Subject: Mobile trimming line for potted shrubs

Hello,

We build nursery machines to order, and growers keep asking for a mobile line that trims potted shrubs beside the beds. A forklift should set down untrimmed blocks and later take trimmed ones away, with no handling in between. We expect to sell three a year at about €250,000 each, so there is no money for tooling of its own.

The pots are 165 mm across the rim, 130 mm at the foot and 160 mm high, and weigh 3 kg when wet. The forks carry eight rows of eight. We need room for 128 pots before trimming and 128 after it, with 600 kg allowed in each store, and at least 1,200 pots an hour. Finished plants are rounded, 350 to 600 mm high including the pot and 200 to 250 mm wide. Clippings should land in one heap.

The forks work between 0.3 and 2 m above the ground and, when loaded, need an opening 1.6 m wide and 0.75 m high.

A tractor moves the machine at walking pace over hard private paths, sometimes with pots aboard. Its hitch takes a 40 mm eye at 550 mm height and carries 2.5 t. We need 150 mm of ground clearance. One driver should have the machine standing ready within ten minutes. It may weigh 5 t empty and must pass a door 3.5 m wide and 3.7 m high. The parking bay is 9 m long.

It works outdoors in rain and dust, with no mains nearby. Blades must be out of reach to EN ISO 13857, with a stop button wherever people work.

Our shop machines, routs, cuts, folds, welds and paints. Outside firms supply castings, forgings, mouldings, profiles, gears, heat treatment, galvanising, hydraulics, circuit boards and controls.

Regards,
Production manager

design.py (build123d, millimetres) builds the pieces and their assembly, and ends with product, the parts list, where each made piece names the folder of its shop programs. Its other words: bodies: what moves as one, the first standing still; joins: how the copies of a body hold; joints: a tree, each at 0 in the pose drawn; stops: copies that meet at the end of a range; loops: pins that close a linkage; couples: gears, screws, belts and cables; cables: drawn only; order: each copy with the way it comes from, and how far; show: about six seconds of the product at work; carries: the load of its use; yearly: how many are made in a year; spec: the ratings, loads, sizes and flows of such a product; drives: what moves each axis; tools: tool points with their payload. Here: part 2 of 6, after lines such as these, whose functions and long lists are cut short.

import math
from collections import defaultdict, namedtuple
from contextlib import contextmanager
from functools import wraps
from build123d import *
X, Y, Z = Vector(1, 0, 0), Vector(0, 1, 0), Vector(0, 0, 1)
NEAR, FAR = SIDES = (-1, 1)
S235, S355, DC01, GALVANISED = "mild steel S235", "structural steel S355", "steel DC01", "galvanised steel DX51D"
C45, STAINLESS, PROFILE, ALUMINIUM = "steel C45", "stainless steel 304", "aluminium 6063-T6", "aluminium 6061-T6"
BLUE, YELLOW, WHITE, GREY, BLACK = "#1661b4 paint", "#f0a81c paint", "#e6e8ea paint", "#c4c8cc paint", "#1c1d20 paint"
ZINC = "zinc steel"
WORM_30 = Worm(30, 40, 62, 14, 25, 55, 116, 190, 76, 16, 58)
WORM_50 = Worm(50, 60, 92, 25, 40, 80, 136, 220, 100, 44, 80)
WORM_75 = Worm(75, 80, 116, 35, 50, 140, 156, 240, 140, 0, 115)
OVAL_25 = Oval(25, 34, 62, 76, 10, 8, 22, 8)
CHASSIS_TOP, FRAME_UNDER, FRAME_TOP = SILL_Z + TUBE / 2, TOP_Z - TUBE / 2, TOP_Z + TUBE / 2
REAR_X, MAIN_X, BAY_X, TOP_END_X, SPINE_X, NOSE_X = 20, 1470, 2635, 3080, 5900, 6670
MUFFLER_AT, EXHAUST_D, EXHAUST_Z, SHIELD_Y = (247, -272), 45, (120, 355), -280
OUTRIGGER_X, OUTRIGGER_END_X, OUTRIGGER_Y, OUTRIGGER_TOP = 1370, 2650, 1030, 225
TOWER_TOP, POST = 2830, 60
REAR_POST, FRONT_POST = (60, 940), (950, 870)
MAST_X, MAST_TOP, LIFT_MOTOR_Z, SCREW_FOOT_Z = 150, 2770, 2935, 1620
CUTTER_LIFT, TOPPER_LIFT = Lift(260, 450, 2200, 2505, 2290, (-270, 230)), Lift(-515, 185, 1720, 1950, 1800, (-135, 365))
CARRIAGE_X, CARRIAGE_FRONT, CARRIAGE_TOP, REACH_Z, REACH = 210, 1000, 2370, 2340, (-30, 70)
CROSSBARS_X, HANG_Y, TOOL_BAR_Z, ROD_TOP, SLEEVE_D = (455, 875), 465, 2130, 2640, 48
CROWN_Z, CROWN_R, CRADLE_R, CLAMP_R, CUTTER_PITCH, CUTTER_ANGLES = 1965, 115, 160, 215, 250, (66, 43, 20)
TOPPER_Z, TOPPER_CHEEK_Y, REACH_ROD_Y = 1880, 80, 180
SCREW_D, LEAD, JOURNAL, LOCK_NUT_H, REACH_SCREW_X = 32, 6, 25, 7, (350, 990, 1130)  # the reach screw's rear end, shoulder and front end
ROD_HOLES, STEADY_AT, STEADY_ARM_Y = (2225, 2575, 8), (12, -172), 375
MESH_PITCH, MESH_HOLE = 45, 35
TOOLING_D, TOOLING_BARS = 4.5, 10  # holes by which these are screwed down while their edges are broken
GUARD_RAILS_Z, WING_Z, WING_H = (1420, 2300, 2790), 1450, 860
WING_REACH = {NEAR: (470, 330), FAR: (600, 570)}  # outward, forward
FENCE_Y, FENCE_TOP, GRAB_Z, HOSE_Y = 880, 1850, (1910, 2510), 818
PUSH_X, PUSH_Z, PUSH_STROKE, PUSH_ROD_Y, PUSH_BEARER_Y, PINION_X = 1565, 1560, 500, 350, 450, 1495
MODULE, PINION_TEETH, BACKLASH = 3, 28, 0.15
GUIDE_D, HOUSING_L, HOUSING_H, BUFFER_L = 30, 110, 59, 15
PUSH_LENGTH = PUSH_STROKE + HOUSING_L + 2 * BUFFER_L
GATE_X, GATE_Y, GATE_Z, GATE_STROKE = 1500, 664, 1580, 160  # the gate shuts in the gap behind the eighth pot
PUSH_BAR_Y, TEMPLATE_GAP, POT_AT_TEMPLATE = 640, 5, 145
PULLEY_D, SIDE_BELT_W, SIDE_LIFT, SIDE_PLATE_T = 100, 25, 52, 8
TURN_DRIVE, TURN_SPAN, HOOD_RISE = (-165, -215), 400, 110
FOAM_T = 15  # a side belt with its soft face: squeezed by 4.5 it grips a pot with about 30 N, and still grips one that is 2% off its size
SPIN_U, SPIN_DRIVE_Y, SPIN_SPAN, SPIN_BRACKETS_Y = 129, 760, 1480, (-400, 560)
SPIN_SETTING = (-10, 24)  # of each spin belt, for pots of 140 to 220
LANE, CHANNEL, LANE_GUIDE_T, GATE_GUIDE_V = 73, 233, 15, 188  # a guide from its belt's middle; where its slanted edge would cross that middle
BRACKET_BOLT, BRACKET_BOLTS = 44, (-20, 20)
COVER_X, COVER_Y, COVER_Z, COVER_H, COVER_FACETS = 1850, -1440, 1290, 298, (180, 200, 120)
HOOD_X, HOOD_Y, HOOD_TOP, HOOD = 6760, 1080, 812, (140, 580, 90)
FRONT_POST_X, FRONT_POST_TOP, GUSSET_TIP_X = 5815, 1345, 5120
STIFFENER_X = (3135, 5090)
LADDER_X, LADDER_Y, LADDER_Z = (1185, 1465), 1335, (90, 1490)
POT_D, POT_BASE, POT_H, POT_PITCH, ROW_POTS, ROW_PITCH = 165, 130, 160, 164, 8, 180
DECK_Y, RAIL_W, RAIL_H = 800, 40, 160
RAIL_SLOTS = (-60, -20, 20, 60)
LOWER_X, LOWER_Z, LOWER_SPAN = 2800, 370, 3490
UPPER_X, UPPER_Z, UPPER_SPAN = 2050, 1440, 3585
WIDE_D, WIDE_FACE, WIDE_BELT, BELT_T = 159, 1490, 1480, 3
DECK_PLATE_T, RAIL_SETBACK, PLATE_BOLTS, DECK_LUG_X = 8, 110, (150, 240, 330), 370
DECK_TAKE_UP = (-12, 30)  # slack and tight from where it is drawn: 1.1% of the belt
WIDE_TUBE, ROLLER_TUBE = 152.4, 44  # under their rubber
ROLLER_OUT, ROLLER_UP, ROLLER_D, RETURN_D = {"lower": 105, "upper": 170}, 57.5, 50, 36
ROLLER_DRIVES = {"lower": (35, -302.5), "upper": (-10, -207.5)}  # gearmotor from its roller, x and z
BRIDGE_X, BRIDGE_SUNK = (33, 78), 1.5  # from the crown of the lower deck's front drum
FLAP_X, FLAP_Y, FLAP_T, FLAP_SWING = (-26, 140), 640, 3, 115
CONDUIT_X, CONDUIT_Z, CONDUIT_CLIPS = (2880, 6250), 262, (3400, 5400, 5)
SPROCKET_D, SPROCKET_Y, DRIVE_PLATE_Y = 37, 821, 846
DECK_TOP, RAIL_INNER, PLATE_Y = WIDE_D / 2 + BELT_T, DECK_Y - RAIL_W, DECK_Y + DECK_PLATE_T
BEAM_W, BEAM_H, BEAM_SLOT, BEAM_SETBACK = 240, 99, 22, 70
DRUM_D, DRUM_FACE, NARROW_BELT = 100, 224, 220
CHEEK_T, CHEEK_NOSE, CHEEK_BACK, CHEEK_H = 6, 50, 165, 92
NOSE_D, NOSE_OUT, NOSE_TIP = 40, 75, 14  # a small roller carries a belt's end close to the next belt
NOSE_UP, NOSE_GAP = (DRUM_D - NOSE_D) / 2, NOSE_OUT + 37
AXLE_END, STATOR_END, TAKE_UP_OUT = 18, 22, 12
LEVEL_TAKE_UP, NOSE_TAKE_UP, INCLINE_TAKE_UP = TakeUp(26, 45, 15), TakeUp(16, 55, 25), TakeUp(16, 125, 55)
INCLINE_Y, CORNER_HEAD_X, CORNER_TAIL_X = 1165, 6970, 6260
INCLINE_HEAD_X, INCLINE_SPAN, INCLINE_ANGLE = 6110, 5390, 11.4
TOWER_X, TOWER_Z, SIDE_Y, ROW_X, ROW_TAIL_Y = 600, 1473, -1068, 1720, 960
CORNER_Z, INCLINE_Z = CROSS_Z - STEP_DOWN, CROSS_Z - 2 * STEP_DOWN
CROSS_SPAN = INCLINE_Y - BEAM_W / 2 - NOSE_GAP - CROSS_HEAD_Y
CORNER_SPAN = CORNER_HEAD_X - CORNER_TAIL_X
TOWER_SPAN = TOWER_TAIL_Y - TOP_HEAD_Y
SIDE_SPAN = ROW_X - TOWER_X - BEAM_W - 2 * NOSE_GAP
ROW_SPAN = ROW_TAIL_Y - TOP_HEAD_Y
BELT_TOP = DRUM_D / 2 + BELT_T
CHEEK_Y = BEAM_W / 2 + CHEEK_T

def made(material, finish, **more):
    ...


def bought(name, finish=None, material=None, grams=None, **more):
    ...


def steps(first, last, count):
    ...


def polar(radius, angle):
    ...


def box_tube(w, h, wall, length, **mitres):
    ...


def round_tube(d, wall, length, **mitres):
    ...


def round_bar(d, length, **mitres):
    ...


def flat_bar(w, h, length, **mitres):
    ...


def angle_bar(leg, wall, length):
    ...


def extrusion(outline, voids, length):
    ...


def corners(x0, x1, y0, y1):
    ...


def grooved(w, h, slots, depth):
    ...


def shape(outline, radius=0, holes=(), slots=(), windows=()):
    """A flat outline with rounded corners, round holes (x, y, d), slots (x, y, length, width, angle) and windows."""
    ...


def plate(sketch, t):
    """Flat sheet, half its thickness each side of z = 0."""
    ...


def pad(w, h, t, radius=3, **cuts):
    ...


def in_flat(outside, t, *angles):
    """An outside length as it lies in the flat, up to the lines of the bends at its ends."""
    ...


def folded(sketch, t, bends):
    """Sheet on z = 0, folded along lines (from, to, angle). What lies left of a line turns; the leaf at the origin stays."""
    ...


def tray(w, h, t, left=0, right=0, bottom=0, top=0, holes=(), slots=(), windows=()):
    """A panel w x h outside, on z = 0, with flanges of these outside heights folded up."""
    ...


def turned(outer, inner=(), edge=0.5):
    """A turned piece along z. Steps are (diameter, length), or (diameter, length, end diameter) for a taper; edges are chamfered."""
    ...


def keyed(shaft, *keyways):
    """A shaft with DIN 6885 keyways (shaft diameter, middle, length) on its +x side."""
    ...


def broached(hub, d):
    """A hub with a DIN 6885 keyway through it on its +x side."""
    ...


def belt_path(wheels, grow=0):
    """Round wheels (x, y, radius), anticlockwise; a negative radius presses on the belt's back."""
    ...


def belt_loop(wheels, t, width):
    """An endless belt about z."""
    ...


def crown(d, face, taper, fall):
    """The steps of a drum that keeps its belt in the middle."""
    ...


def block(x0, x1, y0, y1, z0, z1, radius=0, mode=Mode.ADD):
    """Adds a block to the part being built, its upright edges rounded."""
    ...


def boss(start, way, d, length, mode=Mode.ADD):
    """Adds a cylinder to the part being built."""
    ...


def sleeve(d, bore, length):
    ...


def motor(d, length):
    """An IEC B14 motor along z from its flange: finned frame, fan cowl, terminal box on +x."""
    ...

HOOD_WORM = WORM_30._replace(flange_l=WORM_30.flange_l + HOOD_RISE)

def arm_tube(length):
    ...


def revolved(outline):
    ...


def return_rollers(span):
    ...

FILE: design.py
def belting(width, wheels, colour, face="smooth", t=BELT_T, stretch=0.4):
    length = round(belt_path(wheels).length / (1 + stretch / 100))
    return bought(f"PVC conveyor belt {width} x {length} x {t}, {face}, spliced in place and stretched {stretch}%", f"{colour} plastic", "rubber",
                  round(width * length * (0.0034 + 0.0002 * (t - BELT_T))))


def wide_wheels(span):
    return [(0, 0, WIDE_D / 2), *[(x, RAIL_SLOTS[0], -RETURN_D / 2 - BELT_T) for x in return_rollers(span)], (span, 0, WIDE_D / 2)]


@belting(WIDE_BELT, wide_wheels(LOWER_SPAN), "#78857a", stretch=0.3)
def make_lower_belt():
    return belt_loop(wide_wheels(LOWER_SPAN), BELT_T, WIDE_BELT)


@belting(WIDE_BELT, wide_wheels(UPPER_SPAN), "#b6b9a8", stretch=0.3)
def make_upper_belt():
    return belt_loop(wide_wheels(UPPER_SPAN), BELT_T, WIDE_BELT)


RETURN_ROLLER = "conveyor roller 36 x 1500 with sealed ball bearings and sprung spindle"


@bought(RETURN_ROLLER, ZINC, "steel", 1500)
def make_return_roller_axle():
    with BuildPart() as part:
        Cylinder(4, 2 * RAIL_INNER + 36)
        Cylinder(6, 2 * RAIL_INNER - 0.4)
        with Locations((0, 0, -735), (0, 0, 735)):
            Cylinder(12, 10)
    return part.part


@bought(RETURN_ROLLER, ZINC, "steel", 2600)
def make_return_roller_shell():
    end = [(12.1, 9.9), (24.1, 10.2), (14, 5)]
    return turned([(RETURN_D, 1500)], [*end, (RETURN_D - 4, 1449.8), *end[::-1]])


NIP_GUARD_DROP, NIP_GUARD_H = 25, 36


@made(GALVANISED, ZINC)
def make_nip_guard():
    """A trough round a return roller; its edges come within 7 of the belt."""
    notch = in_flat(RAIL_INNER, 2, 90) + in_flat(NIP_GUARD_DROP + 10, 2, 90)
    return tray(110, 2 * RAIL_INNER, 2, *[NIP_GUARD_H] * 4,
                slots=[*[(0, s * notch, 34, 14, 90) for s in SIDES], *[(0, y, 60, 6, 90) for y in steps(-600, 600, 4)]])


@made(S235, BLUE)
def make_drive_end_plate():
    slack, tight = DECK_TAKE_UP
    with BuildSketch() as flat:
        add(shape(corners(0, 385, -RAIL_H / 2, RAIL_H / 2), slots=[(x + (slack + tight) / 2, z, tight - slack + 9, 9, 0) for x in PLATE_BOLTS for z in RAIL_SLOTS]))
        Circle(RAIL_H / 2)
        Circle(25, mode=Mode.SUBTRACT)
    return plate(flat.sketch, DECK_PLATE_T)


def idle_end_plate(deck):
    return plate(shape(corners(-ROLLER_OUT[deck] - 22, 350, -RAIL_H / 2, RAIL_H / 2), 6, holes=[(0, 0, 50)]), DECK_PLATE_T)


@made(S235, BLUE)
def make_roller_end_plate():
    return idle_end_plate("lower")


@made(S235, BLUE)
def make_flap_end_plate():
    return idle_end_plate("upper")


@made(S235, BLUE)
def make_nose_guard():
    return round_tube(WIDE_D, 4, DECK_Y - WIDE_FACE / 2 - 4)


@made(S235, BLUE)
def make_deck_lug():
    return pad(30, 22, 8, 1)


@made(S235, ZINC)
def make_take_up_bar():
    return flat_bar(20, 30, 150)


@made(S235, GREY)
def make_wide_drum():
    return round_tube(WIDE_TUBE, 4, WIDE_FACE)


@bought("crowned rubber drum lagging 159 x 1490, cold bonded", "black rubber", "rubber", 2300)
def make_wide_lagging():
    return turned(crown(WIDE_D, WIDE_FACE, 400, 2), [(WIDE_TUBE + 0.1, WIDE_FACE)])


@made(S235, GREY)
def make_wide_drum_disc():
    """Dressed to the bore of its tube before welding."""
    with BuildSketch() as flat:
        Circle(WIDE_TUBE / 2 - 4.15)
        Circle(20.15, mode=Mode.SUBTRACT)
    return plate(flat.sketch, 8)


STUB_Y, TORQUE_ARM_Y = 620, 856


@made(S355, GREY)
def make_idle_stub():
    return turned([(40, PLATE_Y - STUB_Y), (35, 35)])


@made(S355, GREY)
def make_driven_stub():
    shaft = turned([(40, PLATE_Y - STUB_Y), (34.98, TORQUE_ARM_Y + WORM_75.width - PLATE_Y)])
    return keyed(shaft, (35, TORQUE_ARM_Y + WORM_75.width / 2 - STUB_Y, 80))


TORQUE_PIN = (195, -40)


@made(S235, BLUE)
def make_torque_arm():
    x, z = TORQUE_PIN
    return plate(shape([(-65, -65), (x + 22, -65), (x + 22, z + 20), (110, 0), (65, 65), (-65, 65)], 10, holes=[(0, 0, 60)]), 6)


@made(S235, BLUE)
def make_torque_boss():
    return round_bar(30, TORQUE_ARM_Y - 6 - PLATE_Y)


@made(STAINLESS, "stainless steel")
def make_transfer_roller():
    return round_tube(ROLLER_TUBE, 3, WIDE_FACE)


@bought("rubber roller lagging 50 x 1490, cold bonded", "grey rubber", "rubber", 700)
def make_roller_lagging():
    return sleeve(ROLLER_D, ROLLER_TUBE + 0.1, WIDE_FACE)


@made(STAINLESS, "stainless steel")
def make_deck_bridge():
    """Fills the valley between drum and roller; a pot's base always reaches one of the two."""
    return tray(BRIDGE_X[1] - BRIDGE_X[0], 2 * DECK_Y, 3, left=38, bottom=45, top=45)


@made(STAINLESS, "stainless steel")
def make_row_flap():
    """Raised, it keeps the gathering row in line; lowered, it is the floor over which the row is pushed onto the deck."""
    tail, tip = FLAP_X
    return plate(shape([(tail, -FLAP_Y), (tip - 45, -FLAP_Y), (tip, 60 - FLAP_Y), (tip, FLAP_Y), (tail, FLAP_Y)], 8), FLAP_T)


@made(STAINLESS, "stainless steel")
def make_flap_rib():
    """Its heel lands on the flank of the row conveyor, and takes the pots' weight off the drive, which finds its zero there."""
    r, heel = ROLLER_TUBE / 2, ROW_X + BEAM_W / 2 - UPPER_X + ROLLER_OUT["upper"]
    return plate(shape([(-33, 0), (0, 0), (0, r), (90, r), (90, 12), (30, -32), (-14, -72), (heel, -72), (heel, -58), (-33, -30)], 3,
                       slots=[(0, 15, ROLLER_TUBE + 30.2, ROLLER_TUBE + 0.2, 90)]), 5)


@made(STAINLESS, "stainless steel")
def make_roller_plug():
    plug = turned([(ROLLER_TUBE - 6.3, 25), (28, DECK_Y - WIDE_FACE / 2 - 8.5), (19.95, 14.5), (17.98, 21)], edge=0.4)
    return keyed(plug, (18, SPROCKET_Y - WIDE_FACE / 2 + 20, 14))


@made("acetal (POM)", "black plastic")
def make_roller_bush():
    return turned([(25.08, DECK_PLATE_T), (32, 3)], [(20.1, DECK_PLATE_T + 3)])


@made(C45, ZINC)
def make_roller_drive_shaft():
    neck = DRIVE_PLATE_Y + WORM_50.flange_l - SPROCKET_Y - 10
    return keyed(turned([(24.98, WORM_50.width - 1), (30, neck), (17.98, 19)]), (25, WORM_50.width / 2 + 5, 56), (18, WORM_50.width + neck + 9, 14))


@bought("toothed pulley HTD 5M, 24 teeth, flanged, bore 18 with keyway and clamp screw", "steel", "steel", 130)
def make_roller_pulley():
    return broached(turned([(44, 1.5), (SPROCKET_D, 17), (44, 1.5)], [(18, 20)], 0.3), 18)


def roller_belt(deck):  # belt and pulleys without their teeth
    return belt_loop([(0, 0, SPROCKET_D / 2), (*ROLLER_DRIVES[deck], SPROCKET_D / 2)], BELT_T, 15)


@bought("toothed belt HTD 5M x 15, 730 long", "black rubber", "rubber", 45)
def make_lower_roller_belt():
    return roller_belt("lower")


@bought("toothed belt HTD 5M x 15, 535 long", "black rubber", "rubber", 33)
def make_upper_roller_belt():
    return roller_belt("upper")


BELT_GUARD_X, BELT_GUARD_H = 29, 27


@made(DC01, BLUE)
def make_roller_belt_guard():
    """About the roller's axis; the cross conveyor shuts its open side."""
    first = -in_flat(BELT_GUARD_X, 2, 90)
    second = first - in_flat(BELT_GUARD_H, 2, 90, 90)
    wall, foot = second + 4, second - 27
    flat = shape([(wall, 24), (wall, -145), (foot, -145), (foot, -190), (wall, -190), (wall, -235), (58, -235), (58, -92), (25, -92), (25, 24)])
    return folded(flat, 2, [((first, -240), (first, 30), -90), ((second, -240), (second, 30), 90)])


@made(S235, BLUE)
def make_back_rail():
    return box_tube(100, 40, 2, 3150)


@made(S235, BLUE)
def make_back_rail_tab():
    return pad(60, 90, 6)


WEAR_STRIP_X = (3320, 5630)


@made(S235, BLUE)
def make_wear_strip():
    """Keeps the forks off the loading side's rail."""
    return angle_bar(35, 3, WEAR_STRIP_X[1] - WEAR_STRIP_X[0])


@made(S355, BLUE)
def make_deck_stiffener():
    return box_tube(50, 100, 4, STIFFENER_X[1] - STIFFENER_X[0])


@made(S355, BLUE)
def make_front_post():
    return box_tube(80, 80, 5, FRONT_POST_TOP - LOWER_Z + RAIL_H / 2)


@made(S235, BLUE)
def make_front_post_plate():
    return plate(shape([(-165, 80), (-165, -80), (20, -80), (60, -230), (120, -230), (120, 80)], 4), DECK_PLATE_T)


GUSSET_L = FRONT_POST_X - 40 - GUSSET_TIP_X


@made(S235, BLUE)
def make_post_gusset():
    return plate(shape([(0, 0), (-GUSSET_L, 0), (-GUSSET_L, -25), (0, -265)]), 6)


@made(S235, BLUE)
def make_post_head():
    return flat_bar(80, 8, GUSSET_L + 80)


@made(STAINLESS, "stainless steel")
def make_conduit():
    return round_tube(25, 1.5, CONDUIT_X[1] - CONDUIT_X[0])


@bought("conduit clip 25 mm with tab", "#e6e8ea plastic", "PA6", 20)
def make_conduit_clip():
    with BuildPart() as part:
        Cylinder(17, 18)
        block(10, 25, -8, 8, -9, 9)
        block(20, 25, 0, 58, -9, 9)
        Cylinder(12.5, 18, mode=Mode.SUBTRACT)
    return part.part


# ---------------------------------------------------------------- Narrow conveyors
def conveyor_beam(span):
    """A hollow profile that is bed and frame in one; screws are tapped into the floors of its slots."""
    wall, flank = 3.5, BEAM_W / 2 - 3.5
    void = [(wall / 2, wall - BEAM_H / 2), (flank, wall - BEAM_H / 2)]
    for z in (-BEAM_SLOT, BEAM_SLOT):
        void += [(flank, z - 8), (flank - 11, z - 8), (flank - 11, z + 8), (flank, z + 8)]
    void += [(flank, BEAM_H / 2 - wall), (wall / 2, BEAM_H / 2 - wall)]
    return extrusion(grooved(BEAM_W, BEAM_H, (-BEAM_SLOT, BEAM_SLOT), 4), [void, [(-x, -y) for x, y in void]], span - 2 * BEAM_SETBACK)


def narrow_wheels(span, take=None, both=False):
    """Two drums; behind a nose roller a drum is let down to tension the belt."""
    if not take:
        return [(0, 0, DRUM_D / 2), (span, 0, DRUM_D / 2)]
    return [*[(-NOSE_OUT, NOSE_UP, NOSE_D / 2)] * both, (0, -take.drawn * both, DRUM_D / 2), (span, -take.drawn, DRUM_D / 2), (span + NOSE_OUT, NOSE_UP, NOSE_D / 2)]


WHEELS = {"cross": narrow_wheels(CROSS_SPAN, NOSE_TAKE_UP), "corner": narrow_wheels(CORNER_SPAN, NOSE_TAKE_UP),
          "incline": narrow_wheels(INCLINE_SPAN, INCLINE_TAKE_UP), "tower": narrow_wheels(TOWER_SPAN),
          "side": narrow_wheels(SIDE_SPAN, NOSE_TAKE_UP, True), "row": narrow_wheels(ROW_SPAN)}
SLIDING_FACE = "bare fabric face, friction 0.25"  # where pots queue or are pushed across: above 0.42 they would tip


def narrow_belt(name):
    return belt_loop(WHEELS[name], BELT_T, NARROW_BELT)


@made(PROFILE, "aluminium")
def make_cross_beam():
    return conveyor_beam(CROSS_SPAN)


@made(PROFILE, "aluminium")
def make_corner_beam():
    return conveyor_beam(CORNER_SPAN)


@made(PROFILE, "aluminium")
def make_incline_beam():
    return conveyor_beam(INCLINE_SPAN)


@made(PROFILE, "aluminium")
def make_tower_beam():
    return conveyor_beam(TOWER_SPAN)


@made(PROFILE, "aluminium")
def make_side_beam():
    return conveyor_beam(SIDE_SPAN)


@made(PROFILE, "aluminium")
def make_row_beam():
    return conveyor_beam(ROW_SPAN)


@belting(NARROW_BELT, WHEELS["cross"], "#8f8a78", SLIDING_FACE)
def make_cross_belt():
    return narrow_belt("cross")


@belting(NARROW_BELT, WHEELS["corner"], "#7d786a")
def make_corner_belt():
    return narrow_belt("corner")


@belting(NARROW_BELT, WHEELS["incline"], "#3c3a36", "grip face")
def make_incline_belt():
    return narrow_belt("incline")


@belting(NARROW_BELT, WHEELS["tower"], "#55544c")
def make_tower_belt():
    return narrow_belt("tower")


@belting(NARROW_BELT, WHEELS["side"], "#55544c", SLIDING_FACE)
def make_side_belt():
    return narrow_belt("side")


@belting(NARROW_BELT, WHEELS["row"], "#55544c", SLIDING_FACE)
def make_row_belt():
    return narrow_belt("row")


CHEEK = corners(-CHEEK_NOSE, CHEEK_BACK, -CHEEK_H / 2, CHEEK_H / 2)


@made(S235, ZINC)
def make_head_plate():
    return plate(shape(CHEEK, 6, holes=[(0, 0, 36)]), CHEEK_T)


TIE_ROD_AT = (-70, -25)


@made(S235, ZINC)
def make_tied_head_plate():
    return plate(shape(corners(TIE_ROD_AT[0] - 15, CHEEK_BACK, -CHEEK_H / 2, CHEEK_H / 2), 6, holes=[(0, 0, 36)]), CHEEK_T)


@made(STAINLESS, "stainless steel")
def make_tapped_bar():
    """Ties the corner conveyor's head plates; two more stop the gathering row."""
    return round_bar(20, BEAM_W)


def axle_slot(x, z, take, angle):
    return x, z, AXLE_END + 0.4 + take.travel, AXLE_END + 0.4, angle


@made(S235, ZINC)
def make_tail_plate():
    return plate(shape(CHEEK, 6, slots=[axle_slot(LEVEL_TAKE_UP.drawn - LEVEL_TAKE_UP.travel / 2, 0, LEVEL_TAKE_UP, 0)]), CHEEK_T)


def nose_cheek(take):
    tip, top, foot = -NOSE_OUT - NOSE_TIP, CHEEK_H / 2, -take.travel - 22
    return [(tip, top), (tip, 2 * NOSE_UP - top), (-30, foot), (30, foot), (60, -top), (CHEEK_BACK, -top), (CHEEK_BACK, top)]


def nose_plate(take):
    return plate(shape(nose_cheek(take), 6, slots=[axle_slot(0, -take.travel / 2, take, 90)]), CHEEK_T)


@made(S235, ZINC)
def make_nose_plate():
    return nose_plate(NOSE_TAKE_UP)


@made(S235, ZINC)
def make_incline_nose_plate():
    return nose_plate(INCLINE_TAKE_UP)


@made(S235, ZINC)
def make_drum_motor_plate():
    with BuildSketch() as flat:
        add(shape(nose_cheek(NOSE_TAKE_UP), 6))
        with Locations((0, -NOSE_TAKE_UP.drawn)):
            RectangleRounded(STATOR_END + 0.4, AXLE_END + 0.3, 1, mode=Mode.SUBTRACT)
    return plate(flat.sketch, CHEEK_T)


NOSE_ROLLER = "conveyor roller 40 x 224 with sealed ball bearings, spindle 17 x 240 tapped M8, 3 kN"


@bought(NOSE_ROLLER, ZINC, "steel", 450)
def make_nose_roller_axle():
    with BuildPart() as part:
        Cylinder(8.5, BEAM_W)
        with Locations((0, 0, 15 - DRUM_FACE / 2), (0, 0, DRUM_FACE / 2 - 15)):
            Cylinder(13, 10)
    return part.part


@bought(NOSE_ROLLER, ZINC, "steel", 650)
def make_nose_roller_shell():
    end = [(17.1, 9.9), (26.1, 10.2), (19, 5)]
    return turned([(NOSE_D, DRUM_FACE)], [*end, (NOSE_D - 5, DRUM_FACE - 50.2), *end[::-1]])


@made(S235, ZINC)
def make_take_up_lug():
    return pad(30, 22, 8, 1)


CROWN, SHELL_D, SHELL_WALL = crown(DRUM_D, DRUM_FACE, 60, 1.5), 95, 4


@made(S235, ZINC)
def make_head_drum():
    return round_tube(SHELL_D, SHELL_WALL, DRUM_FACE)


@bought("crowned rubber drum lagging 100 x 224, cold bonded", "black rubber", "rubber", 170)
def make_head_lagging():
    return turned(CROWN, [(SHELL_D + 0.1, DRUM_FACE)])


@made(S235, ZINC)
def make_head_drum_disc():
    """Dressed to the bore of its tube before welding."""
    with BuildSketch() as flat:
        Circle(SHELL_D / 2 - SHELL_WALL - 0.15)
        Circle(15.15, mode=Mode.SUBTRACT)
    return plate(flat.sketch, 6)


HEAD_SHAFT_IDLE = CHEEK_Y + OVAL_25.height + 8
HEAD_KEY_Y = CHEEK_Y + WORM_50.flange_l + WORM_50.width / 2


@made(S355, ZINC)
def make_head_shaft():
    driven = HEAD_KEY_Y + WORM_50.width / 2
    shaft = turned([(25, HEAD_SHAFT_IDLE - CHEEK_Y), (30, 2 * CHEEK_Y), (24.98, driven - CHEEK_Y)])
    return keyed(shaft, (25, HEAD_SHAFT_IDLE + HEAD_KEY_Y, 56))


@made(ALUMINIUM, "aluminium")
def make_tail_drum():
    return turned(CROWN, [(41.98, 12), (36, DRUM_FACE - 24), (41.98, 12)])  # seats for 6004 bearings


@made(STAINLESS, "stainless steel")
def make_tail_axle():
    seat = (BEAM_W - 1 - DRUM_FACE) / 2 + 12
    return turned([(AXLE_END, 30.5), (20.01, seat), (25, DRUM_FACE - 24), (20.01, seat), (AXLE_END, 30.5)])


@bought("BEARING 6004")
def make_tail_bearing_inner_ring():
    return sleeve(27, 20, 12)


@bought("BEARING 6004")
def make_tail_bearing_outer_ring():
    return sleeve(42, 27.6, 12)


DRUM_MOTOR = "drum gear motor 100 x 224, lagged, 30:1, three-phase induction 400 V 0.18 kW IP66, thermal protector"


@bought(DRUM_MOTOR, "stainless steel", "steel", 4500)
def make_drum_motor_stator():
    """Flats on its ends hand the torque to the plates; its lead comes out through one of them."""
    with BuildPart() as part:
        add(turned([(STATOR_END, 30.5), (30, 17.5), (86, DRUM_FACE - 20), (30, 17.5), (STATOR_END, 30.5)]))
        for z in (0, BEAM_W + 29.5):
            for s in SIDES:
                block(-15, 15, s * AXLE_END / 2, s * 15, z, z + 30.5, mode=Mode.SUBTRACT)
    return part.part


@bought(DRUM_MOTOR, "stainless steel", "steel", 3000)
def make_drum_motor_shell():
    return turned(CROWN, [(30.1, 9.9), (86.2, DRUM_FACE - 19.8), (30.1, 9.9)])


TRANSFER_OUT, TRANSFER_SUNK, TRANSFER_SCREW = 35, 2, 30  # from the crown of the nose roller


@made(STAINLESS, "stainless steel")
def make_transfer_plate():
    """Fills the valley at the foot of the incline; its arms reach back to the nose roller's screws."""
    fold = in_flat(CHEEK_Y + 2, 2, 90)
    arm = [(x, fold + in_flat(down, 2, 90)) for x, down in ((0, 8), (14, 33), (76, 33), (76, 9), (20, 9))]
    half = [(-19, fold - 5), (0, fold - 5), *arm]
    return folded(shape(half + [(x, -y) for x, y in reversed(half)]), 2, [((0, fold), (20, fold), 90), ((20, -fold), (0, -fold), 90)])


# ---------------------------------------------------------------- Guides, side belts and their covers
GUIDE_L, SIDE_GUIDE_L, GUIDE_Z, BRACKET_H = INCLINE_SPAN - 300, 600, 95, 135


@made(PROFILE, "aluminium")
def make_outer_guide():
    return extrusion(grooved(20, 40, [0], 4), [corners(-7.5, 7.5, 7, 17.5), corners(-7.5, 7.5, -17.5, -7)], GUIDE_L)


@made(STAINLESS, "stainless steel")
def make_inner_guide():
    return round_tube(16, 2, GUIDE_L)


@made(STAINLESS, "stainless steel")
def make_side_guide():
    return round_tube(16, 2, SIDE_GUIDE_L)


@made("HDPE", "black plastic")
def make_corner_guide():
    """The inside of a corner, about its middle. It gathers a pot off the feeding belt, and the turn belt rolls the pot along it to the next belt's middle."""
    mouth = LANE + 5
    return plate(shape([(-390, 170), (mouth - CHANNEL, mouth), (-LANE, CHANNEL - LANE), (-LANE, 350), (-115, 350), (-190, 215), (-190, 132), (-378, 203)], 10), LANE_GUIDE_T)


@made("HDPE", "black plastic")
def make_gate_guide():
    """Faces the gate across the row belt."""
    end = -GATE_Y - 12 - SIDE_Y
    return plate(shape([(100, 152), (185, 152), (185, 230), (110, end), (LANE + 2, end), (LANE + 2, 208)], 10), LANE_GUIDE_T)


@made(STAINLESS, "stainless steel")
def make_guide_bracket():
    return plate(shape(corners(-20, 20, -35, GUIDE_Z + 15), 4), 5)


@made(S355, ZINC)
def make_side_bracket():
    return tray(75, BRACKET_H, CHEEK_T, top=70)


TURN_IDLER = tuple(c + TURN_SPAN / math.sqrt(2) for c in TURN_DRIVE)


@made(ALUMINIUM, "aluminium")
def make_turn_plate():
    return plate(shape([(-225, -209), (-165, -269), (-60, -164), (200, -164), (200, 66), (125, 141)], 10,
                       holes=[(*TURN_DRIVE, 28)], slots=[(*TURN_IDLER, 25, 9, 45)]), SIDE_PLATE_T)


@made(ALUMINIUM, "aluminium")
def make_spin_plate():
    inward, outward = SPIN_SETTING
    x = BEAM_W / 2 + BRACKET_BOLT - SPIN_U - (inward + outward) / 2
    setting = [(x, y + v - SPIN_DRIVE_Y, outward - inward + 7, 7, 0) for y in SPIN_BRACKETS_Y for v in BRACKET_BOLTS]
    return plate(shape(corners(-46, 68, -SPIN_SPAN - 40, 40), 10, holes=[(0, 0, 28)], slots=[(0, -SPIN_SPAN, 25, 9, 90), *setting]), SIDE_PLATE_T)


BACKING_W = 25


@made("HDPE", "black plastic")
def make_spin_backing():
    return flat_bar(BACKING_W, 30, SPIN_SPAN - 130)


@made("HDPE", "black plastic")
def make_turn_backing():
    return flat_bar(BACKING_W, 30, TURN_SPAN - 130)


PULLEY_RIM = [(PULLEY_D + 8, 3), (PULLEY_D, SIDE_BELT_W + 1)]
PULLEY_Z, PULLEY_H = -43.5, SIDE_BELT_W + 4


@made(ALUMINIUM, "aluminium")
def make_side_drive_pulley():
    return broached(turned([*PULLEY_RIM, (24, 13)], [(14, PULLEY_H + 13)]), 14)


def pulley_spacer(w):
    return round_tube(20, 2.5, w.flange_l - PULLEY_Z - PULLEY_H - 13)


def pulley_shaft(w):
    length = w.flange_l + w.width - 1 - PULLEY_Z
    return keyed(turned([(13.98, length), (22, 4)]), (14, 38, 40), (14, length - 21.5, 40))


@made(STAINLESS, "stainless steel")
def make_pulley_spacer():
    return pulley_spacer(WORM_30)


@made(STAINLESS, "stainless steel")
def make_hood_pulley_spacer():
    return pulley_spacer(HOOD_WORM)


@made(C45, ZINC)
def make_pulley_shaft():
    return pulley_shaft(WORM_30)


@made(C45, ZINC)
def make_hood_pulley_shaft():
    return pulley_shaft(HOOD_WORM)


@made(ALUMINIUM, "aluminium")
def make_side_idler_pulley():
    return turned(PULLEY_RIM, [(41.98, 12), (36, PULLEY_H - 24), (41.98, 12)])  # seats for 6004 bearings


@made(STAINLESS, "stainless steel")
def make_idler_stud():
    return turned([(20.01, PULLEY_H), (25, 4)])


@made(STAINLESS, "stainless steel")
def make_idler_spacer():
    height = -SIDE_PLATE_T - PULLEY_Z - PULLEY_H
    return turned([(25, height)], [(9, height)])


def side_wheels(span):
    return [(0, 0, PULLEY_D / 2), (span, 0, PULLEY_D / 2)]


@belting(SIDE_BELT_W, side_wheels(TURN_SPAN), "#2f4a3a", "soft sponge rubber face", FOAM_T)
def make_turn_belt():
    return belt_loop(side_wheels(TURN_SPAN), FOAM_T, SIDE_BELT_W)


@belting(SIDE_BELT_W, side_wheels(SPIN_SPAN), "#2f4a3a", "soft sponge rubber face", FOAM_T)
def make_spin_belt():
    return belt_loop(side_wheels(SPIN_SPAN), FOAM_T, SIDE_BELT_W)


@made(DC01, BLUE)
def make_hood():
    return tray(*HOOD[:2], 2, *[HOOD[2]] * 4)


HOOD_LEG_H = HOOD_TOP - 60 - CORNER_Z - BELT_TOP - SIDE_LIFT


@made(S235, BLUE)
def make_hood_leg():
    return tray(170, HOOD_LEG_H, 4, bottom=60)


@made(DC01, BLUE)
def make_hood_apron():
    return pad(260, 230, 2)


@made(DC01, BLUE)
def make_drum_cover():
    return tray(260, 110, 2, bottom=110, holes=[(x, -110, 60) for x in (-60, 60)])


@made(DC01, BLUE)
def make_drive_cover():
    front, skew, side = COVER_FACETS
    first = in_flat(front, 2, 45)
    second = first + in_flat(skew * math.sqrt(2), 2, 45, 45)
    return folded(shape(corners(0, second + in_flat(side, 2, 45), -COVER_H, 0)), 2, [((x, 0), (x, -COVER_H), 45) for x in (first, second)])


@made(DC01, BLUE)
def make_drive_cover_lid():
    front, skew, side = COVER_FACETS
    return plate(shape([(-30, -8), (front + 4, -8), (front + skew + 2, skew - 10), (front + skew + 2, skew + side + 220), (80, skew + side + 220), (80, skew + side), (-30, skew + side)], 4), 2)


@made(S355, BLUE)
def make_drive_cover_arm():
    return box_tube(40, 40, 4, 430)


# ---------------------------------------------------------------- Tower and guards
ROOF_KINK_X, ROOF_ANGLE, STAY_FOOT = 470, 30, (130, 380)
ROOF_KINK_L = (REAR_POST[1] - FRONT_POST[1]) / math.sin(math.radians(ROOF_ANGLE))
ROOF_FRONT_X = ROOF_KINK_X + polar(ROOF_KINK_L, ROOF_ANGLE)[0]


@made(S355, BLUE)
def make_tower_post():
    return arm_tube(TOWER_TOP - FRAME_TOP)


@made(S355, BLUE)
def make_mast_column():
    return box_tube(POST, POST, 5, MAST_TOP - FRAME_TOP)


@made(S355, BLUE)
def make_mast_head():
    return box_tube(100, TOWER_TOP - MAST_TOP, 5, 1500)


@made(S235, BLUE)
def make_lift_stop():
    return flat_bar(35, 30, 20)


@made(S235, BLUE)
def make_motor_pedestal():
    return tray(84, 140, 5, bottom=LIFT_MOTOR_Z - TOWER_TOP, top=LIFT_MOTOR_Z - TOWER_TOP, holes=[(0, 0, 56)])


@made(S235, YELLOW)
def make_roof_rear_rail():
    return box_tube(POST, 40, 3, ROOF_KINK_X - REAR_X, end=ROOF_ANGLE / 2)


@made(S235, YELLOW)
def make_roof_kink():
    return box_tube(POST, 40, 3, ROOF_KINK_L, start=-ROOF_ANGLE / 2, end=-ROOF_ANGLE / 2)


@made(S235, YELLOW)
def make_roof_front_rail():
    return box_tube(POST, 40, 3, FRONT_POST[0] + POST / 2 - ROOF_FRONT_X, start=ROOF_ANGLE / 2)


@made(S235, YELLOW)
def make_roof_stay():
    return box_tube(20, 20, 2, (FRONT_POST[1] - POST / 2 - STAY_FOOT[1]) / math.sin(math.radians(ROOF_ANGLE)), end=ROOF_ANGLE - 90)


@made(S235, BLUE)
def make_guard_rail():
    return box_tube(40, 40, 3, 2 * REAR_POST[1] - POST)


def tooling_bars(windows):
    """The first bar between so many windows, the last, and about every tenth."""
    bars = steps(1, windows - 1, math.ceil((windows - 2) / TOOLING_BARS) + 1)
    return [(round(bar) - windows / 2) * MESH_PITCH for bar in bars]

def mesh(w, h, margin_x=20, margin_y=35):
    """A guard panel with square holes."""
    columns, rows = (int((size - 2 * margin - MESH_HOLE) // MESH_PITCH) + 1 for size, margin in ((w, margin_x), (h, margin_y)))
    holes = [place * Wire.make_rect(MESH_HOLE, MESH_HOLE) for place in GridLocations(MESH_PITCH, MESH_PITCH, columns, rows)]
    tooling = [(x, y) for x in tooling_bars(columns) for y in tooling_bars(rows)]
    holes += [Pos(x, y) * Wire.make_circle(TOOLING_D / 2) for x, y in tooling]
    panel = plate(Face(Wire.make_rect(w, h), holes), 2)
    panel.stock.update(grid=(columns, rows), tooling=tooling)
    return panel


REAR_GUARD_H = GUARD_RAILS_Z[-1] - GUARD_RAILS_Z[0] + 30


@made(DC01, BLUE)
def make_rear_guard():
    return mesh(480, REAR_GUARD_H)


@made(DC01, YELLOW)
def make_hose_guard():
    return mesh(170, REAR_GUARD_H)


def wing_tube(length):
    return box_tube(30, 30, 2, length)


@made(S235, BLUE)
def make_wing_stile():
    return wing_tube(WING_H)


@made(S235, BLUE)
def make_wing_root():
    return box_tube(30, 30, 3, WING_H)


@made(S235, BLUE)
def make_near_wing_rear_rail():
    return wing_tube(WING_REACH[NEAR][0] - 60)


@made(S235, BLUE)
def make_near_wing_side_rail():
    return wing_tube(WING_REACH[NEAR][1] - 30)


@made(S235, BLUE)
def make_far_wing_rail():
    return wing_tube(WING_REACH[FAR][0] - 60)


@made(DC01, BLUE)
def make_near_wing_rear_mesh():
    return mesh(WING_REACH[NEAR][0] - 30, WING_H - 30, 10, 10)


@made(DC01, BLUE)
def make_near_wing_side_mesh():
    return mesh(WING_REACH[NEAR][1], WING_H - 30, 10, 10)


@made(DC01, BLUE)
def make_far_wing_rear_mesh():
    return mesh(WING_REACH[FAR][0] - 30, WING_H - 30, 10, 10)


@made(DC01, BLUE)
def make_far_wing_side_mesh():
    return mesh(WING_REACH[FAR][1], WING_H - 30, 10, 10)


@made(S235, BLUE)
def make_grab_rail():
    return box_tube(20, 20, 2, GRAB_Z[1] - GRAB_Z[0] + 20)


@made(S235, BLUE)
def make_grab_rail_stub():
    return box_tube(20, 20, 2, 70)


@made(S235, BLUE)
def make_fence_post():
    return box_tube(40, 40, 3, FENCE_TOP - 40 - FRAME_TOP)


@made(S235, BLUE)
def make_fence_front_rail():
    return box_tube(40, 40, 3, 2 * FENCE_Y + 40)


@made(S235, BLUE)
def make_fence_side_rail():
    return box_tube(40, 40, 3, MAIN_X - 20 - FRONT_POST[0] - POST / 2)


@made(DC01, YELLOW)
def make_pusher_front_guard():
    return mesh(2 * FENCE_Y + 30, 160, 35, 10)


@made(DC01, YELLOW)
def make_pusher_side_guard():
    return mesh(MAIN_X - FRONT_POST[0] + 40, 500, 40, 45)


@made(S235, YELLOW)
def make_pusher_guard_rail():
    return box_tube(40, 40, 2, MAIN_X + 20 - FRONT_POST[0] - POST / 2)


@made(DC01, BLUE)
def make_post_cover():
    return pad(80, 700, 3, 8)


REAR_FRAME_Z, REAR_FRAMES_Y = (225, 1320), ((-830, -350), (-330, 660))


@made(S235, YELLOW)
def make_rear_frame_stile():
    return box_tube(40, 80, 3, REAR_FRAME_Z[1] - REAR_FRAME_Z[0])


@made(S235, YELLOW)
def make_narrow_frame_rail():
    return box_tube(40, 80, 3, REAR_FRAMES_Y[0][1] - REAR_FRAMES_Y[0][0] - 160)


@made(S235, YELLOW)
def make_wide_frame_rail():
    return box_tube(40, 80, 3, REAR_FRAMES_Y[1][1] - REAR_FRAMES_Y[1][0] - 160)


@made(S235, YELLOW)
def make_ladder_stile():
    return box_tube(30, 30, 3, LADDER_Z[1] - LADDER_Z[0])


@made(S235, YELLOW)
def make_ladder_rung():
    return wing_tube(LADDER_X[1] - LADDER_X[0] - 30)


@made(S235, YELLOW)
def make_ladder_arm():
    return box_tube(30, 60, 3, LADDER_Y - 15 - OUTRIGGER_Y - 38)


@made(S235, YELLOW)
def make_ladder_plate():
    return pad(130, 100, 8, 8)


@made(S235, YELLOW)
def make_ladder_spacer():
    return round_tube(20, 4, LADDER_Y - 15 - INCLINE_Y - BEAM_W / 2)


@made(S235, YELLOW)
def make_bin_arm():
    return box_tube(30, 30, 3, 540)


@bought("plastic waste bin 30 l", "#17181a plastic", "HDPE", 1600)
def make_waste_bin():
    with BuildPart() as part:
        for wall, mode in ((0, Mode.ADD), (3, Mode.SUBTRACT)):
            mouth = shape(corners(wall - 150, 150 - wall, wall, 220 - wall), 30 - wall)
            loft([Pos(0, 0, wall - 500) * shape(corners(wall - 125, 125 - wall, wall, 185 - wall), 30 - wall), mouth], mode=mode)
    return part.part


# ---------------------------------------------------------------- Lifts, carriages and cutters
LIFT_MOTOR = "orbital hydraulic motor 50 cm3, 140 bar, 90 N m, with encoder"
CUTTER_MOTOR = "hydraulic gear motor 3.8 cm3, 250 bar at either port, 5000 rpm, with support bearing and case drain"
LIFT_SCREW = f"trapezoidal lead screw Tr{SCREW_D}x{LEAD} x 1260, end turned to {JOURNAL} and threaded, with bronze block nut"
REACH_SCREW = f"trapezoidal lead screw Tr{SCREW_D}x{LEAD} x 780, right and left hand, end turned to {JOURNAL}, with two bronze block nuts"


@bought(LIFT_MOTOR, BLACK, "steel", 4800)
def make_lift_motor():
    with BuildPart() as part:
        block(-40, 40, -56, 56, 0, 12, 14)
        boss((0, 0, -4), Z, 55.5, 4)
        boss((0, 0, 0), Z, 70, 135)
        block(-30, 48, -30, 30, 70, 125, 5)
        boss((0, 0, 135), Z, 45, 25)
        boss((0, 0, -4), Z, 25.1, 60, Mode.SUBTRACT)
        boss((0, 0, 49.9), Z, 46, 30.2, Mode.SUBTRACT)
    return part.part


@bought(LIFT_MOTOR, "steel", "steel", 750)
def make_lift_motor_shaft():
    return turned([(25, 98), (45, 30)])


@bought("rigid clamp coupling 20 x 25, 200 N m", ZINC, "steel", 720)
def make_lift_coupling():
    return turned([(50, 60)], [(20, 30), (25, 30)])


THRUST_BEARING = "thrust ball bearing 51205, 25 x 47 x 15, stainless"


@bought(THRUST_BEARING, "stainless steel", "steel", 55)
def make_thrust_bearing_seat():  # the screw hangs on it by its lock nut
    return sleeve(47, 25.4, 7.5)


@bought(THRUST_BEARING, "stainless steel", "steel", 55)
def make_thrust_bearing_runner():  # balls and cage are part of the two rings
    return sleeve(47, 25, 7.5)


LOCK_NUT_Z = TOWER_TOP + 15


def lock_thread(male, start, end):
    return [{"male": male, "d": JOURNAL, "pitch": 1.5, "from": [0, 0, start], "to": [0, 0, end]}]


@bought("self-locking slotted round nut DIN 981 KM5, M25 x 1.5", ZINC, "steel", 30, threads=lock_thread(False, 0, LOCK_NUT_H))
def make_lift_lock_nut():
    with BuildPart() as part:
        add(sleeve(38, JOURNAL, LOCK_NUT_H))
        with PolarLocations(19, 4):
            Box(4, 5, 2 * LOCK_NUT_H, mode=Mode.SUBTRACT)
    return part.part


@bought(LIFT_SCREW, "steel", "steel", 6300, threads=lock_thread(True, LOCK_NUT_Z + 10 - SCREW_FOOT_Z, LOCK_NUT_Z - 2 - SCREW_FOOT_Z))
def make_lift_screw():
    return turned([(SCREW_D, MAST_TOP - 30 - SCREW_FOOT_Z), (JOURNAL, LOCK_NUT_Z + 40 - MAST_TOP), (20, 28)])


def block_nut(face):
    with BuildPart() as part:
        block(-25, face, -40, 40, -25, 25, 3)
        Cylinder(SCREW_D / 2 + 0.05, 50, mode=Mode.SUBTRACT)
    return part.part


@bought(LIFT_SCREW, "bronze", "bronze", 2250)
def make_lift_nut():
    return block_nut(CARRIAGE_X - 10 - MAST_X)


@bought(REACH_SCREW, "steel", "steel", 3850)
def make_reach_screw():
    rear, shoulder, front = REACH_SCREW_X
    return turned([(SCREW_D, shoulder - rear), (JOURNAL, front - shoulder)])


@bought(REACH_SCREW, "bronze", "bronze", 1600)
def make_reach_nut():
    return block_nut(CARRIAGE_TOP - REACH_Z)


@bought("disc handwheel 200 with clamp hub 25", "#26272b plastic", "bakelite", 900)
def make_handwheel():
    return revolved([(12.5, 0), (28, 0), (28, 16), (80, 22), (86, 14), (96, 14), (100, 20), (100, 34), (96, 40), (86, 40), (80, 30), (28, 26), (24, 36), (12.5, 36)])


@made("acetal (POM)", "black plastic")
def make_slide_shoe():
    """Set sideways within the play of its two screws. Its jaw takes a painted tube at the top of its tolerance; the overhung carriage leans on one side."""
    gap = POST / 2 + 0.8
    return plate(shape([(-50, -60), (50, -60), (50, 22), (gap, 22), (gap, -0.4), (-gap, -0.4), (-gap, 22), (-50, 22)], 5), 25)


@made(S235, YELLOW)
def make_cutter_carriage_plate():
    half, h = CUTTER_LIFT.half, CUTTER_LIFT.top - CUTTER_LIFT.bottom
    return plate(shape(corners(-half, half, 0, h), 4, slots=[(y, 215, 130, 60, 0) for y in steps(-255, 255, 4)]), 10)


@made(S235, YELLOW)
def make_topper_carriage_plate():
    return plate(shape(corners(-TOPPER_LIFT.half, TOPPER_LIFT.half, 0, TOPPER_LIFT.top - TOPPER_LIFT.bottom), 4), 10)


@made(S355, YELLOW)
def make_carriage_side_beam():
    return box_tube(60, 120, 3, CARRIAGE_FRONT - CARRIAGE_X)


@made(S355, YELLOW)
def make_carriage_front_beam():
    return box_tube(60, 80, 4, 660)


@made("hardened shaft steel", "chrome")
def make_reach_rod():
    return round_bar(GUIDE_D, CARRIAGE_FRONT - CARRIAGE_X)


@bought("linear plain bearing 30 mm in a long aluminium housing, polymer lined", "aluminium", "aluminium", 1100)
def make_linear_housing():
    """Its foot is on z = 0, the rod runs along x."""
    with BuildPart() as part:
        block(-HOUSING_L / 2, HOUSING_L / 2, -39, 39, 0, HOUSING_H, 3)
        boss((-HOUSING_L, 0, 30), X, GUIDE_D + 0.1, 2 * HOUSING_L, Mode.SUBTRACT)
    return part.part


@bought("shaft clamp collar 30 mm", ZINC, "steel", 180)
def make_stop_collar():
    return sleeve(54, GUIDE_D, 15)


@made(S235, BLUE)
def make_reach_saddle():
    return pad(HOUSING_L, 450, 10)


@made(S235, BLUE)
def make_crossbar():
    return box_tube(40, 40, 3, 2 * HANG_Y - SLEEVE_D)


@made(S235, BLUE)
def make_rod_sleeve():
    return turned([(SLEEVE_D, 90)], [(31, 90)])


ROD_FOOT = TOOL_BAR_Z + 30


@made(S235, BLUE)
def make_hanger_rod():
    return round_bar(30, ROD_TOP - ROD_FOOT)


@made(S235, BLUE)
def make_hanger_tab():
    """Its slot lets the rod find its sleeve before the screw is tightened."""
    return plate(shape(corners(-80, 25, -20, 20), 5, slots=[(0, 0, 19, 12.5, 0)]), 10)


@made(S235, BLUE)
def make_tool_bar():
    return box_tube(40, 40, 3, 2 * HANG_Y - 50)


@made(S235, BLUE)
def make_cutter_quadrant():
    """An arc about the middle of the plant's crown."""
    x, z = CROSSBARS_X[1] - TOWER_X, TOOL_BAR_Z - CROWN_Z
    arc = Edge.make_circle(CLAMP_R, start_angle=8, end_angle=78)
    with BuildSketch() as flat:
        SlotArc(arc, 38)
        add(shape([polar(CLAMP_R, 18), (x + 35, z - 35), (x + 35, z + 35), (x - 35, z + 35), polar(CLAMP_R, 52)], 8))
        SlotArc(arc, 9, mode=Mode.SUBTRACT)
        with Locations((x, z)):
            RectangleRounded(40.3, 40.3, 3, mode=Mode.SUBTRACT)
    return plate(flat.sketch, 6)


@made(S235, BLUE)
def make_steady_arm():
    x, z = STEADY_AT
    return plate(shape([(-35, 35), (-35, -20), (-65, -90), (x - 22, z - 23), (x + 23, z - 23), (x + 23, z + 22), (x, z + 22), (-22, -95), (35, -35), (35, 35)], 3,
                       holes=[(x, z, 20.3)], windows=[corners(-20.15, 20.15, -20.15, 20.15)]), 6)


@made(S235, BLUE)
def make_steady_rail():
    return round_bar(20, 2 * STEADY_ARM_Y + 50, start=45, end=-45)


@made(S235, BLUE)
def make_cutter_cradle():
    return tray(90, 130, 5, bottom=75, top=75, holes=[(0, 0, 50.3)])


@made(DC01, BLUE)
def make_blade_hood():
    """Covers the blade from above and on three sides; the shoots come in at the fourth."""
    skirt = CRADLE_R - CROWN_R + 2
    return tray(220, 220, 2, skirt, skirt, 0, skirt, holes=[(0, 0, 52)])


@bought(CUTTER_MOTOR, BLACK, "aluminium", 2400)
def make_cutter_motor():
    with BuildPart() as part:
        block(-41, 41, -41, 41, 0, 22, 6)
        boss((0, 0, -4), Z, 50, 4)
        block(-40, 40, -34, 34, 22, 105, 14)
        boss((0, 0, -4), Z, 24.1, 50, Mode.SUBTRACT)
        boss((0, 0, 44.9), Z, 41, 30.2, Mode.SUBTRACT)
    return part.part


@bought(CUTTER_MOTOR, "steel", "steel", 560)
def make_cutter_motor_shaft():
    return keyed(turned([(17.98, 33.5), (24, 58), (40, 30)]), (18, 20, 14))


@made(STAINLESS, "stainless steel")
def make_blade_hub():
    return broached(turned([(30, 24), (56, 10)], [(18, 34)]), 18)


BLADE, BLADE_T, BLADE_BEVEL = (190, 70), 3, 25


@made("stainless steel 420", "stainless steel")
def make_cutter_blade():
    blank = pad(*BLADE, BLADE_T, 0)
    run = (BLADE_T + 1) / math.tan(math.radians(BLADE_BEVEL))
    with BuildPart() as part:
        add(blank)
        with BuildSketch(Plane.YZ):
            Polygon((BLADE[1] / 2, -BLADE_T / 2), (BLADE[1] / 2, BLADE_T / 2 + 1), (BLADE[1] / 2 - run, BLADE_T / 2 + 1), align=None)
            mirror(about=Plane.YZ)
        extrude(amount=BLADE[0], both=True, mode=Mode.SUBTRACT)
    part.part.stock = blank.stock
    return part.part


TOPPER_REACH = TOWER_X - CARRIAGE_X


@made(S235, YELLOW)
def make_topper_cheek():
    return plate(shape([(0, -150), (40, -150), (150, -20), (150, 0), (45, 0), (45, 135), (0, 135)], 4), 12)


@made(S235, BLUE)
def make_topper_deck():
    return plate(shape(corners(52 - TOPPER_REACH, 110, -110, 110), 25, holes=[(0, 0, 50.3)]), 5)


@made(S235, BLUE)
def make_topper_lug():
    return pad(45, 70, 12, 4)


TOPPER_STAY = (CARRIAGE_X + 22, TOPPER_Z + 112), (TOWER_X + 75, TOPPER_Z + 52)


@made(STAINLESS, "stainless steel")
def make_topper_stay():
    return pad(math.ceil(math.dist(*TOPPER_STAY)) + 26, 24, 6, 8)


# ---------------------------------------------------------------- Row pusher and gate
@made(S355, BLUE)
def make_pusher_bearer():
    return box_tube(80, PUSH_Z - 40 - FRAME_TOP, 4, 660)


@made(S235, BLUE)
def make_pusher_table():
    return plate(shape(corners(-125, 68, -500, 500), 8, holes=[(0, 0, 36)]), 10)


@made("hardened shaft steel", "chrome")
def make_pusher_rod():
    return round_bar(GUIDE_D, PUSH_LENGTH)


@made(S235, ZINC)
def make_push_bar():
    return flat_bar(15, 50, 2 * PUSH_BAR_Y)


@made(S235, ZINC)
def make_pusher_crosshead():
    return flat_bar(15, 50, 2 * PUSH_ROD_Y + 60)


POTS_Y = steps(-POT_PITCH * (ROW_POTS - 1) / 2, POT_PITCH * (ROW_POTS - 1) / 2, ROW_POTS)


@made("HDPE", "black plastic")
def make_row_template():
    """Drawn back, it is the rear guide of the gathering row."""
    edge = ROW_X - POT_AT_TEMPLATE / 2 - TEMPLATE_GAP - PUSH_X - 7.5
    return plate(shape([(-8, -PUSH_BAR_Y), (edge - 22, -PUSH_BAR_Y), (edge, 50 - PUSH_BAR_Y), (edge, PUSH_BAR_Y), (-8, PUSH_BAR_Y)], 6), 15)


@bought("rubber buffer ring 50 x 30 x 15", "black rubber", "rubber", 22)
def make_pusher_buffer():
    return sleeve(50, GUIDE_D, BUFFER_L)


PINION_R, TOOTH_PITCH = MODULE * PINION_TEETH / 2, math.pi * MODULE
RACK_GAPS = [PUSH_X - PINION_X + k * TOOTH_PITCH for k in range(-3, 57)]


@made(C45, ZINC)
def make_pusher_rack():
    """Teeth toward +x; the pitch line lies one module under the face."""
    blank, slope = flat_bar(30, 30, PUSH_LENGTH), math.tan(math.radians(20))
    half = lambda rise: (TOOTH_PITCH / 2 + BACKLASH) / 2 + rise * slope
    root, tip = -1.25 * MODULE, MODULE + 1
    with BuildPart() as part:
        add(blank)
        with BuildSketch(Plane.XZ):
            with Locations(*[(15 - MODULE, z) for z in RACK_GAPS]):
                Polygon((root, half(root)), (root, -half(root)), (tip, -half(tip)), (tip, half(tip)), align=None)
        extrude(amount=20, both=True, mode=Mode.SUBTRACT)
    part.part.stock = blank.stock
    return part.part


PINION_FACE, PINION_NECK = 30, WORM_50.flange_l + 25


@made(C45, ZINC)
def make_pusher_pinion():
    shank = PINION_FACE + PINION_NECK
    blank = keyed(turned([(2 * PINION_R + 2 * MODULE, PINION_FACE), (30, PINION_NECK), (24.98, WORM_50.width - 1)]), (25, shank + 40, 56))
    base = PINION_R * math.cos(math.radians(20))
    involute = lambda r: math.degrees(math.sqrt((r / base) ** 2 - 1) - math.acos(base / r))
    half = lambda r: math.degrees((TOOTH_PITCH / 2 + BACKLASH) / 2 / PINION_R) + involute(r) - involute(PINION_R)
    flank = [polar(r, half(r)) for r in steps(base, PINION_R + MODULE + 0.5, 7)]
    root = polar(PINION_R - 1.25 * MODULE, half(base))
    with BuildSketch() as gap:
        with BuildLine():
            Polyline((root[0], 0), root, flank[0])
            Spline(flank)
            Line(flank[-1], (flank[-1][0] + 1, 0))
            mirror(about=Plane.XZ)
        make_face()
    with BuildPart() as part:
        add(blank)
        with BuildSketch():
            with PolarLocations(0, PINION_TEETH, 180 / PINION_TEETH):
                add(gap.sketch)
        extrude(amount=PINION_FACE, mode=Mode.SUBTRACT)
    part.part.stock = blank.stock
    return part.part


@made(S235, BLUE)
def make_gate_stand():
    return plate(shape(corners(-40, 40, FRAME_TOP - GATE_Z, 66), 4, holes=[(0, 0, 30.3)]), 8)


@made(S235, BLUE)
def make_row_stop_stand():
    foot = FRAME_TOP - GATE_Z
    return plate(shape([(-40, foot), (40, foot), (40, 0), (-60, 115), (-108, 115), (-108, -60), (-150, -60), (-150, -105), (-40, -145)], 4), 8)


GATE = "pneumatic cylinder ISO 15552 bore 32, stroke 160, 6 bar, non-rotating rod, with reed switches"
GATE_PITCH = 1.25  # the rod ends in M10 x 1.25, ISO 15552


@bought(GATE, "aluminium", "aluminium", 1000)
def make_gate_cylinder():
    with BuildPart() as part:
        block(-23, 23, -23, 23, -GATE_STROKE - 80, 0, 4)
        boss((0, 0, 0), Z, 30, 14)
        boss((0, 0, -GATE_STROKE - 50), Z, 32, GATE_STROKE + 20, Mode.SUBTRACT)
        boss((0, 0, -40), Z, 12.1, 60, Mode.SUBTRACT)
    return part.part


@bought(GATE, "chrome", "steel", 330, threads=[{"male": True, "d": 10, "pitch": GATE_PITCH, "from": [0, 0, GATE_STROKE + 70], "to": [0, 0, GATE_STROKE + 92]}])
def make_gate_rod():  # without the flats that keep it from turning
    return turned([(31.9, 20), (12, GATE_STROKE + 50), (10, 22)])


@bought("thin nut ISO 8675 M10 x 1.25", ZINC, "steel", 6, threads=[{"male": False, "d": 10, "pitch": GATE_PITCH, "from": [0, 0, 0], "to": [0, 0, 5]}])
def make_gate_lock_nut():
    with BuildPart() as part:
        with BuildSketch():
            RegularPolygon(8, 6, major_radius=False)
            Circle(5, mode=Mode.SUBTRACT)
        extrude(amount=5)
    return part.part


GATE_TIP_L = 34


@made(STAINLESS, "stainless steel")
def make_gate_tip():
    return flat_bar(20, 50, GATE_TIP_L)


@made(STAINLESS, "stainless steel")
def make_gate_paddle():
    """Thin enough to pass under the rims of two pots that touch; shut, it covers the lane's middle by 75."""
    return plate(shape([(0, -30), (80, -30), (80, 80), (30, 80), (0, 30)], 4), 4)


# ---------------------------------------------------------------- Power unit, cabinets and controls
@bought("open-frame petrol generator, three-phase 400 V 25 kVA, with fuel tank and 36 A breaker", BLACK, "steel", 230000)
def make_generator():
    with BuildPart() as part:
        for x in (-285, 285):
            hoop = shape(corners(-450, 450, 0, 520), 60) - shape(corners(-422, 422, 28, 492), 32)
            extrude(Plane.YZ.offset(x) * hoop, 14, both=True)
        for y in (-330, 330):
            block(-325, 325, y - 30, y + 30, 0, 6)
            block(-285, 285, y - 14, y + 14, 492, 520)
            block(-180, 180, y - 25, y + 25, 0, 90)
        block(-220, 220, -380, 60, 60, 400, 40)
        boss((0, 40, 220), Y, 290, 380)
        block(-240, 240, -350, 350, 400, 500, 60)
        boss((220, 0, 330), X, 150, 45)
        boss((200, MUFFLER_AT[1], 200), X, 110, 70)
        boss((*MUFFLER_AT, 200), -Z, EXHAUST_D - 3, 100)
    return part.part


@bought("stainless exhaust tail pipe 45 x 235, for a 42 mm stub, with slit end and band clip", "stainless steel", "stainless steel", 400)
def make_exhaust_pipe():
    """Takes the fumes down through the floor, out of the bay."""
    return round_tube(EXHAUST_D, 1.4, EXHAUST_Z[1] - EXHAUST_Z[0])


@made(GALVANISED, ZINC)
def make_heat_shield():  # between generator and oil tank
    return tray(500, 480, 2, 20, 20, 45)


@bought("oil tank 100 l, filled, with gear pump 20 l/min 140 bar, bell housing cooler, return filter, level and temperature switches", BLACK, "steel", 150000)
def make_oil_tank():
    with BuildPart() as part:
        block(-450, 450, -190, 190, 0, 6, 10)
        block(-400, 400, -180, 180, 0, 520, 20)
        block(-390, 390, -170, 170, 300, 492, 10, Mode.SUBTRACT)
        boss((-230, 0, 280), Z, 120, 240)
        boss((330, 90, 520), Z, 95, 110)
        boss((330, -100, 520), Z, 60, 45)
        boss((330, -100, 480), Z, 40, 90, Mode.SUBTRACT)
    return part.part


@bought("three-phase induction motor 400 V 5.5 kW, IEC 132 B5, IP55, thermal protector", "#44484d paint", "aluminium", 42000)
def make_pump_motor():
    with BuildPart() as part:
        add(motor(230, 400))
        boss((0, 0, 0), Z, 300, 14)
    return part.part


@bought("hydraulic manifold with six solenoid valves 24 V, main relief, port reliefs and dump valve", "#44484d paint", "steel", 26000)
def make_valve_manifold():
    with BuildPart() as part:
        block(-150, 150, -55, 55, 0, 80, 3)
        block(-175, 175, -30, 30, 0, 10, 3)
        for x in steps(-125, 125, 6):
            block(x - 22, x + 22, -35, 35, 80, 130, 3)
            boss((x, -100, 106), Y, 40, 200)
    return part.part


@bought("oil-free air compressor 24 l, 8 bar, induction motor 400 V 0.75 kW with thermal protector, regulator, dump valve and solenoid valve", BLACK, "steel", 32000)
def make_compressor():
    with BuildPart() as part:
        boss((0, -280, 150), Y, 240, 560)
        fillet(part.edges().filter_by(GeomType.CIRCLE), 60)
        for y in (-170, 170):
            block(-165, 165, y - 20, y + 20, 0, 6)
            block(-60, 60, y - 20, y + 20, 0, 60)
        block(-70, 70, -150, 150, 240, 290)
        boss((0, -170, 350), Y, 140, 260)
        block(-55, 55, 70, 170, 280, 480, 12)
    return part.part


@made(S235, BLUE)
def make_valve_plate():
    return pad(320, 210, 4, 8)
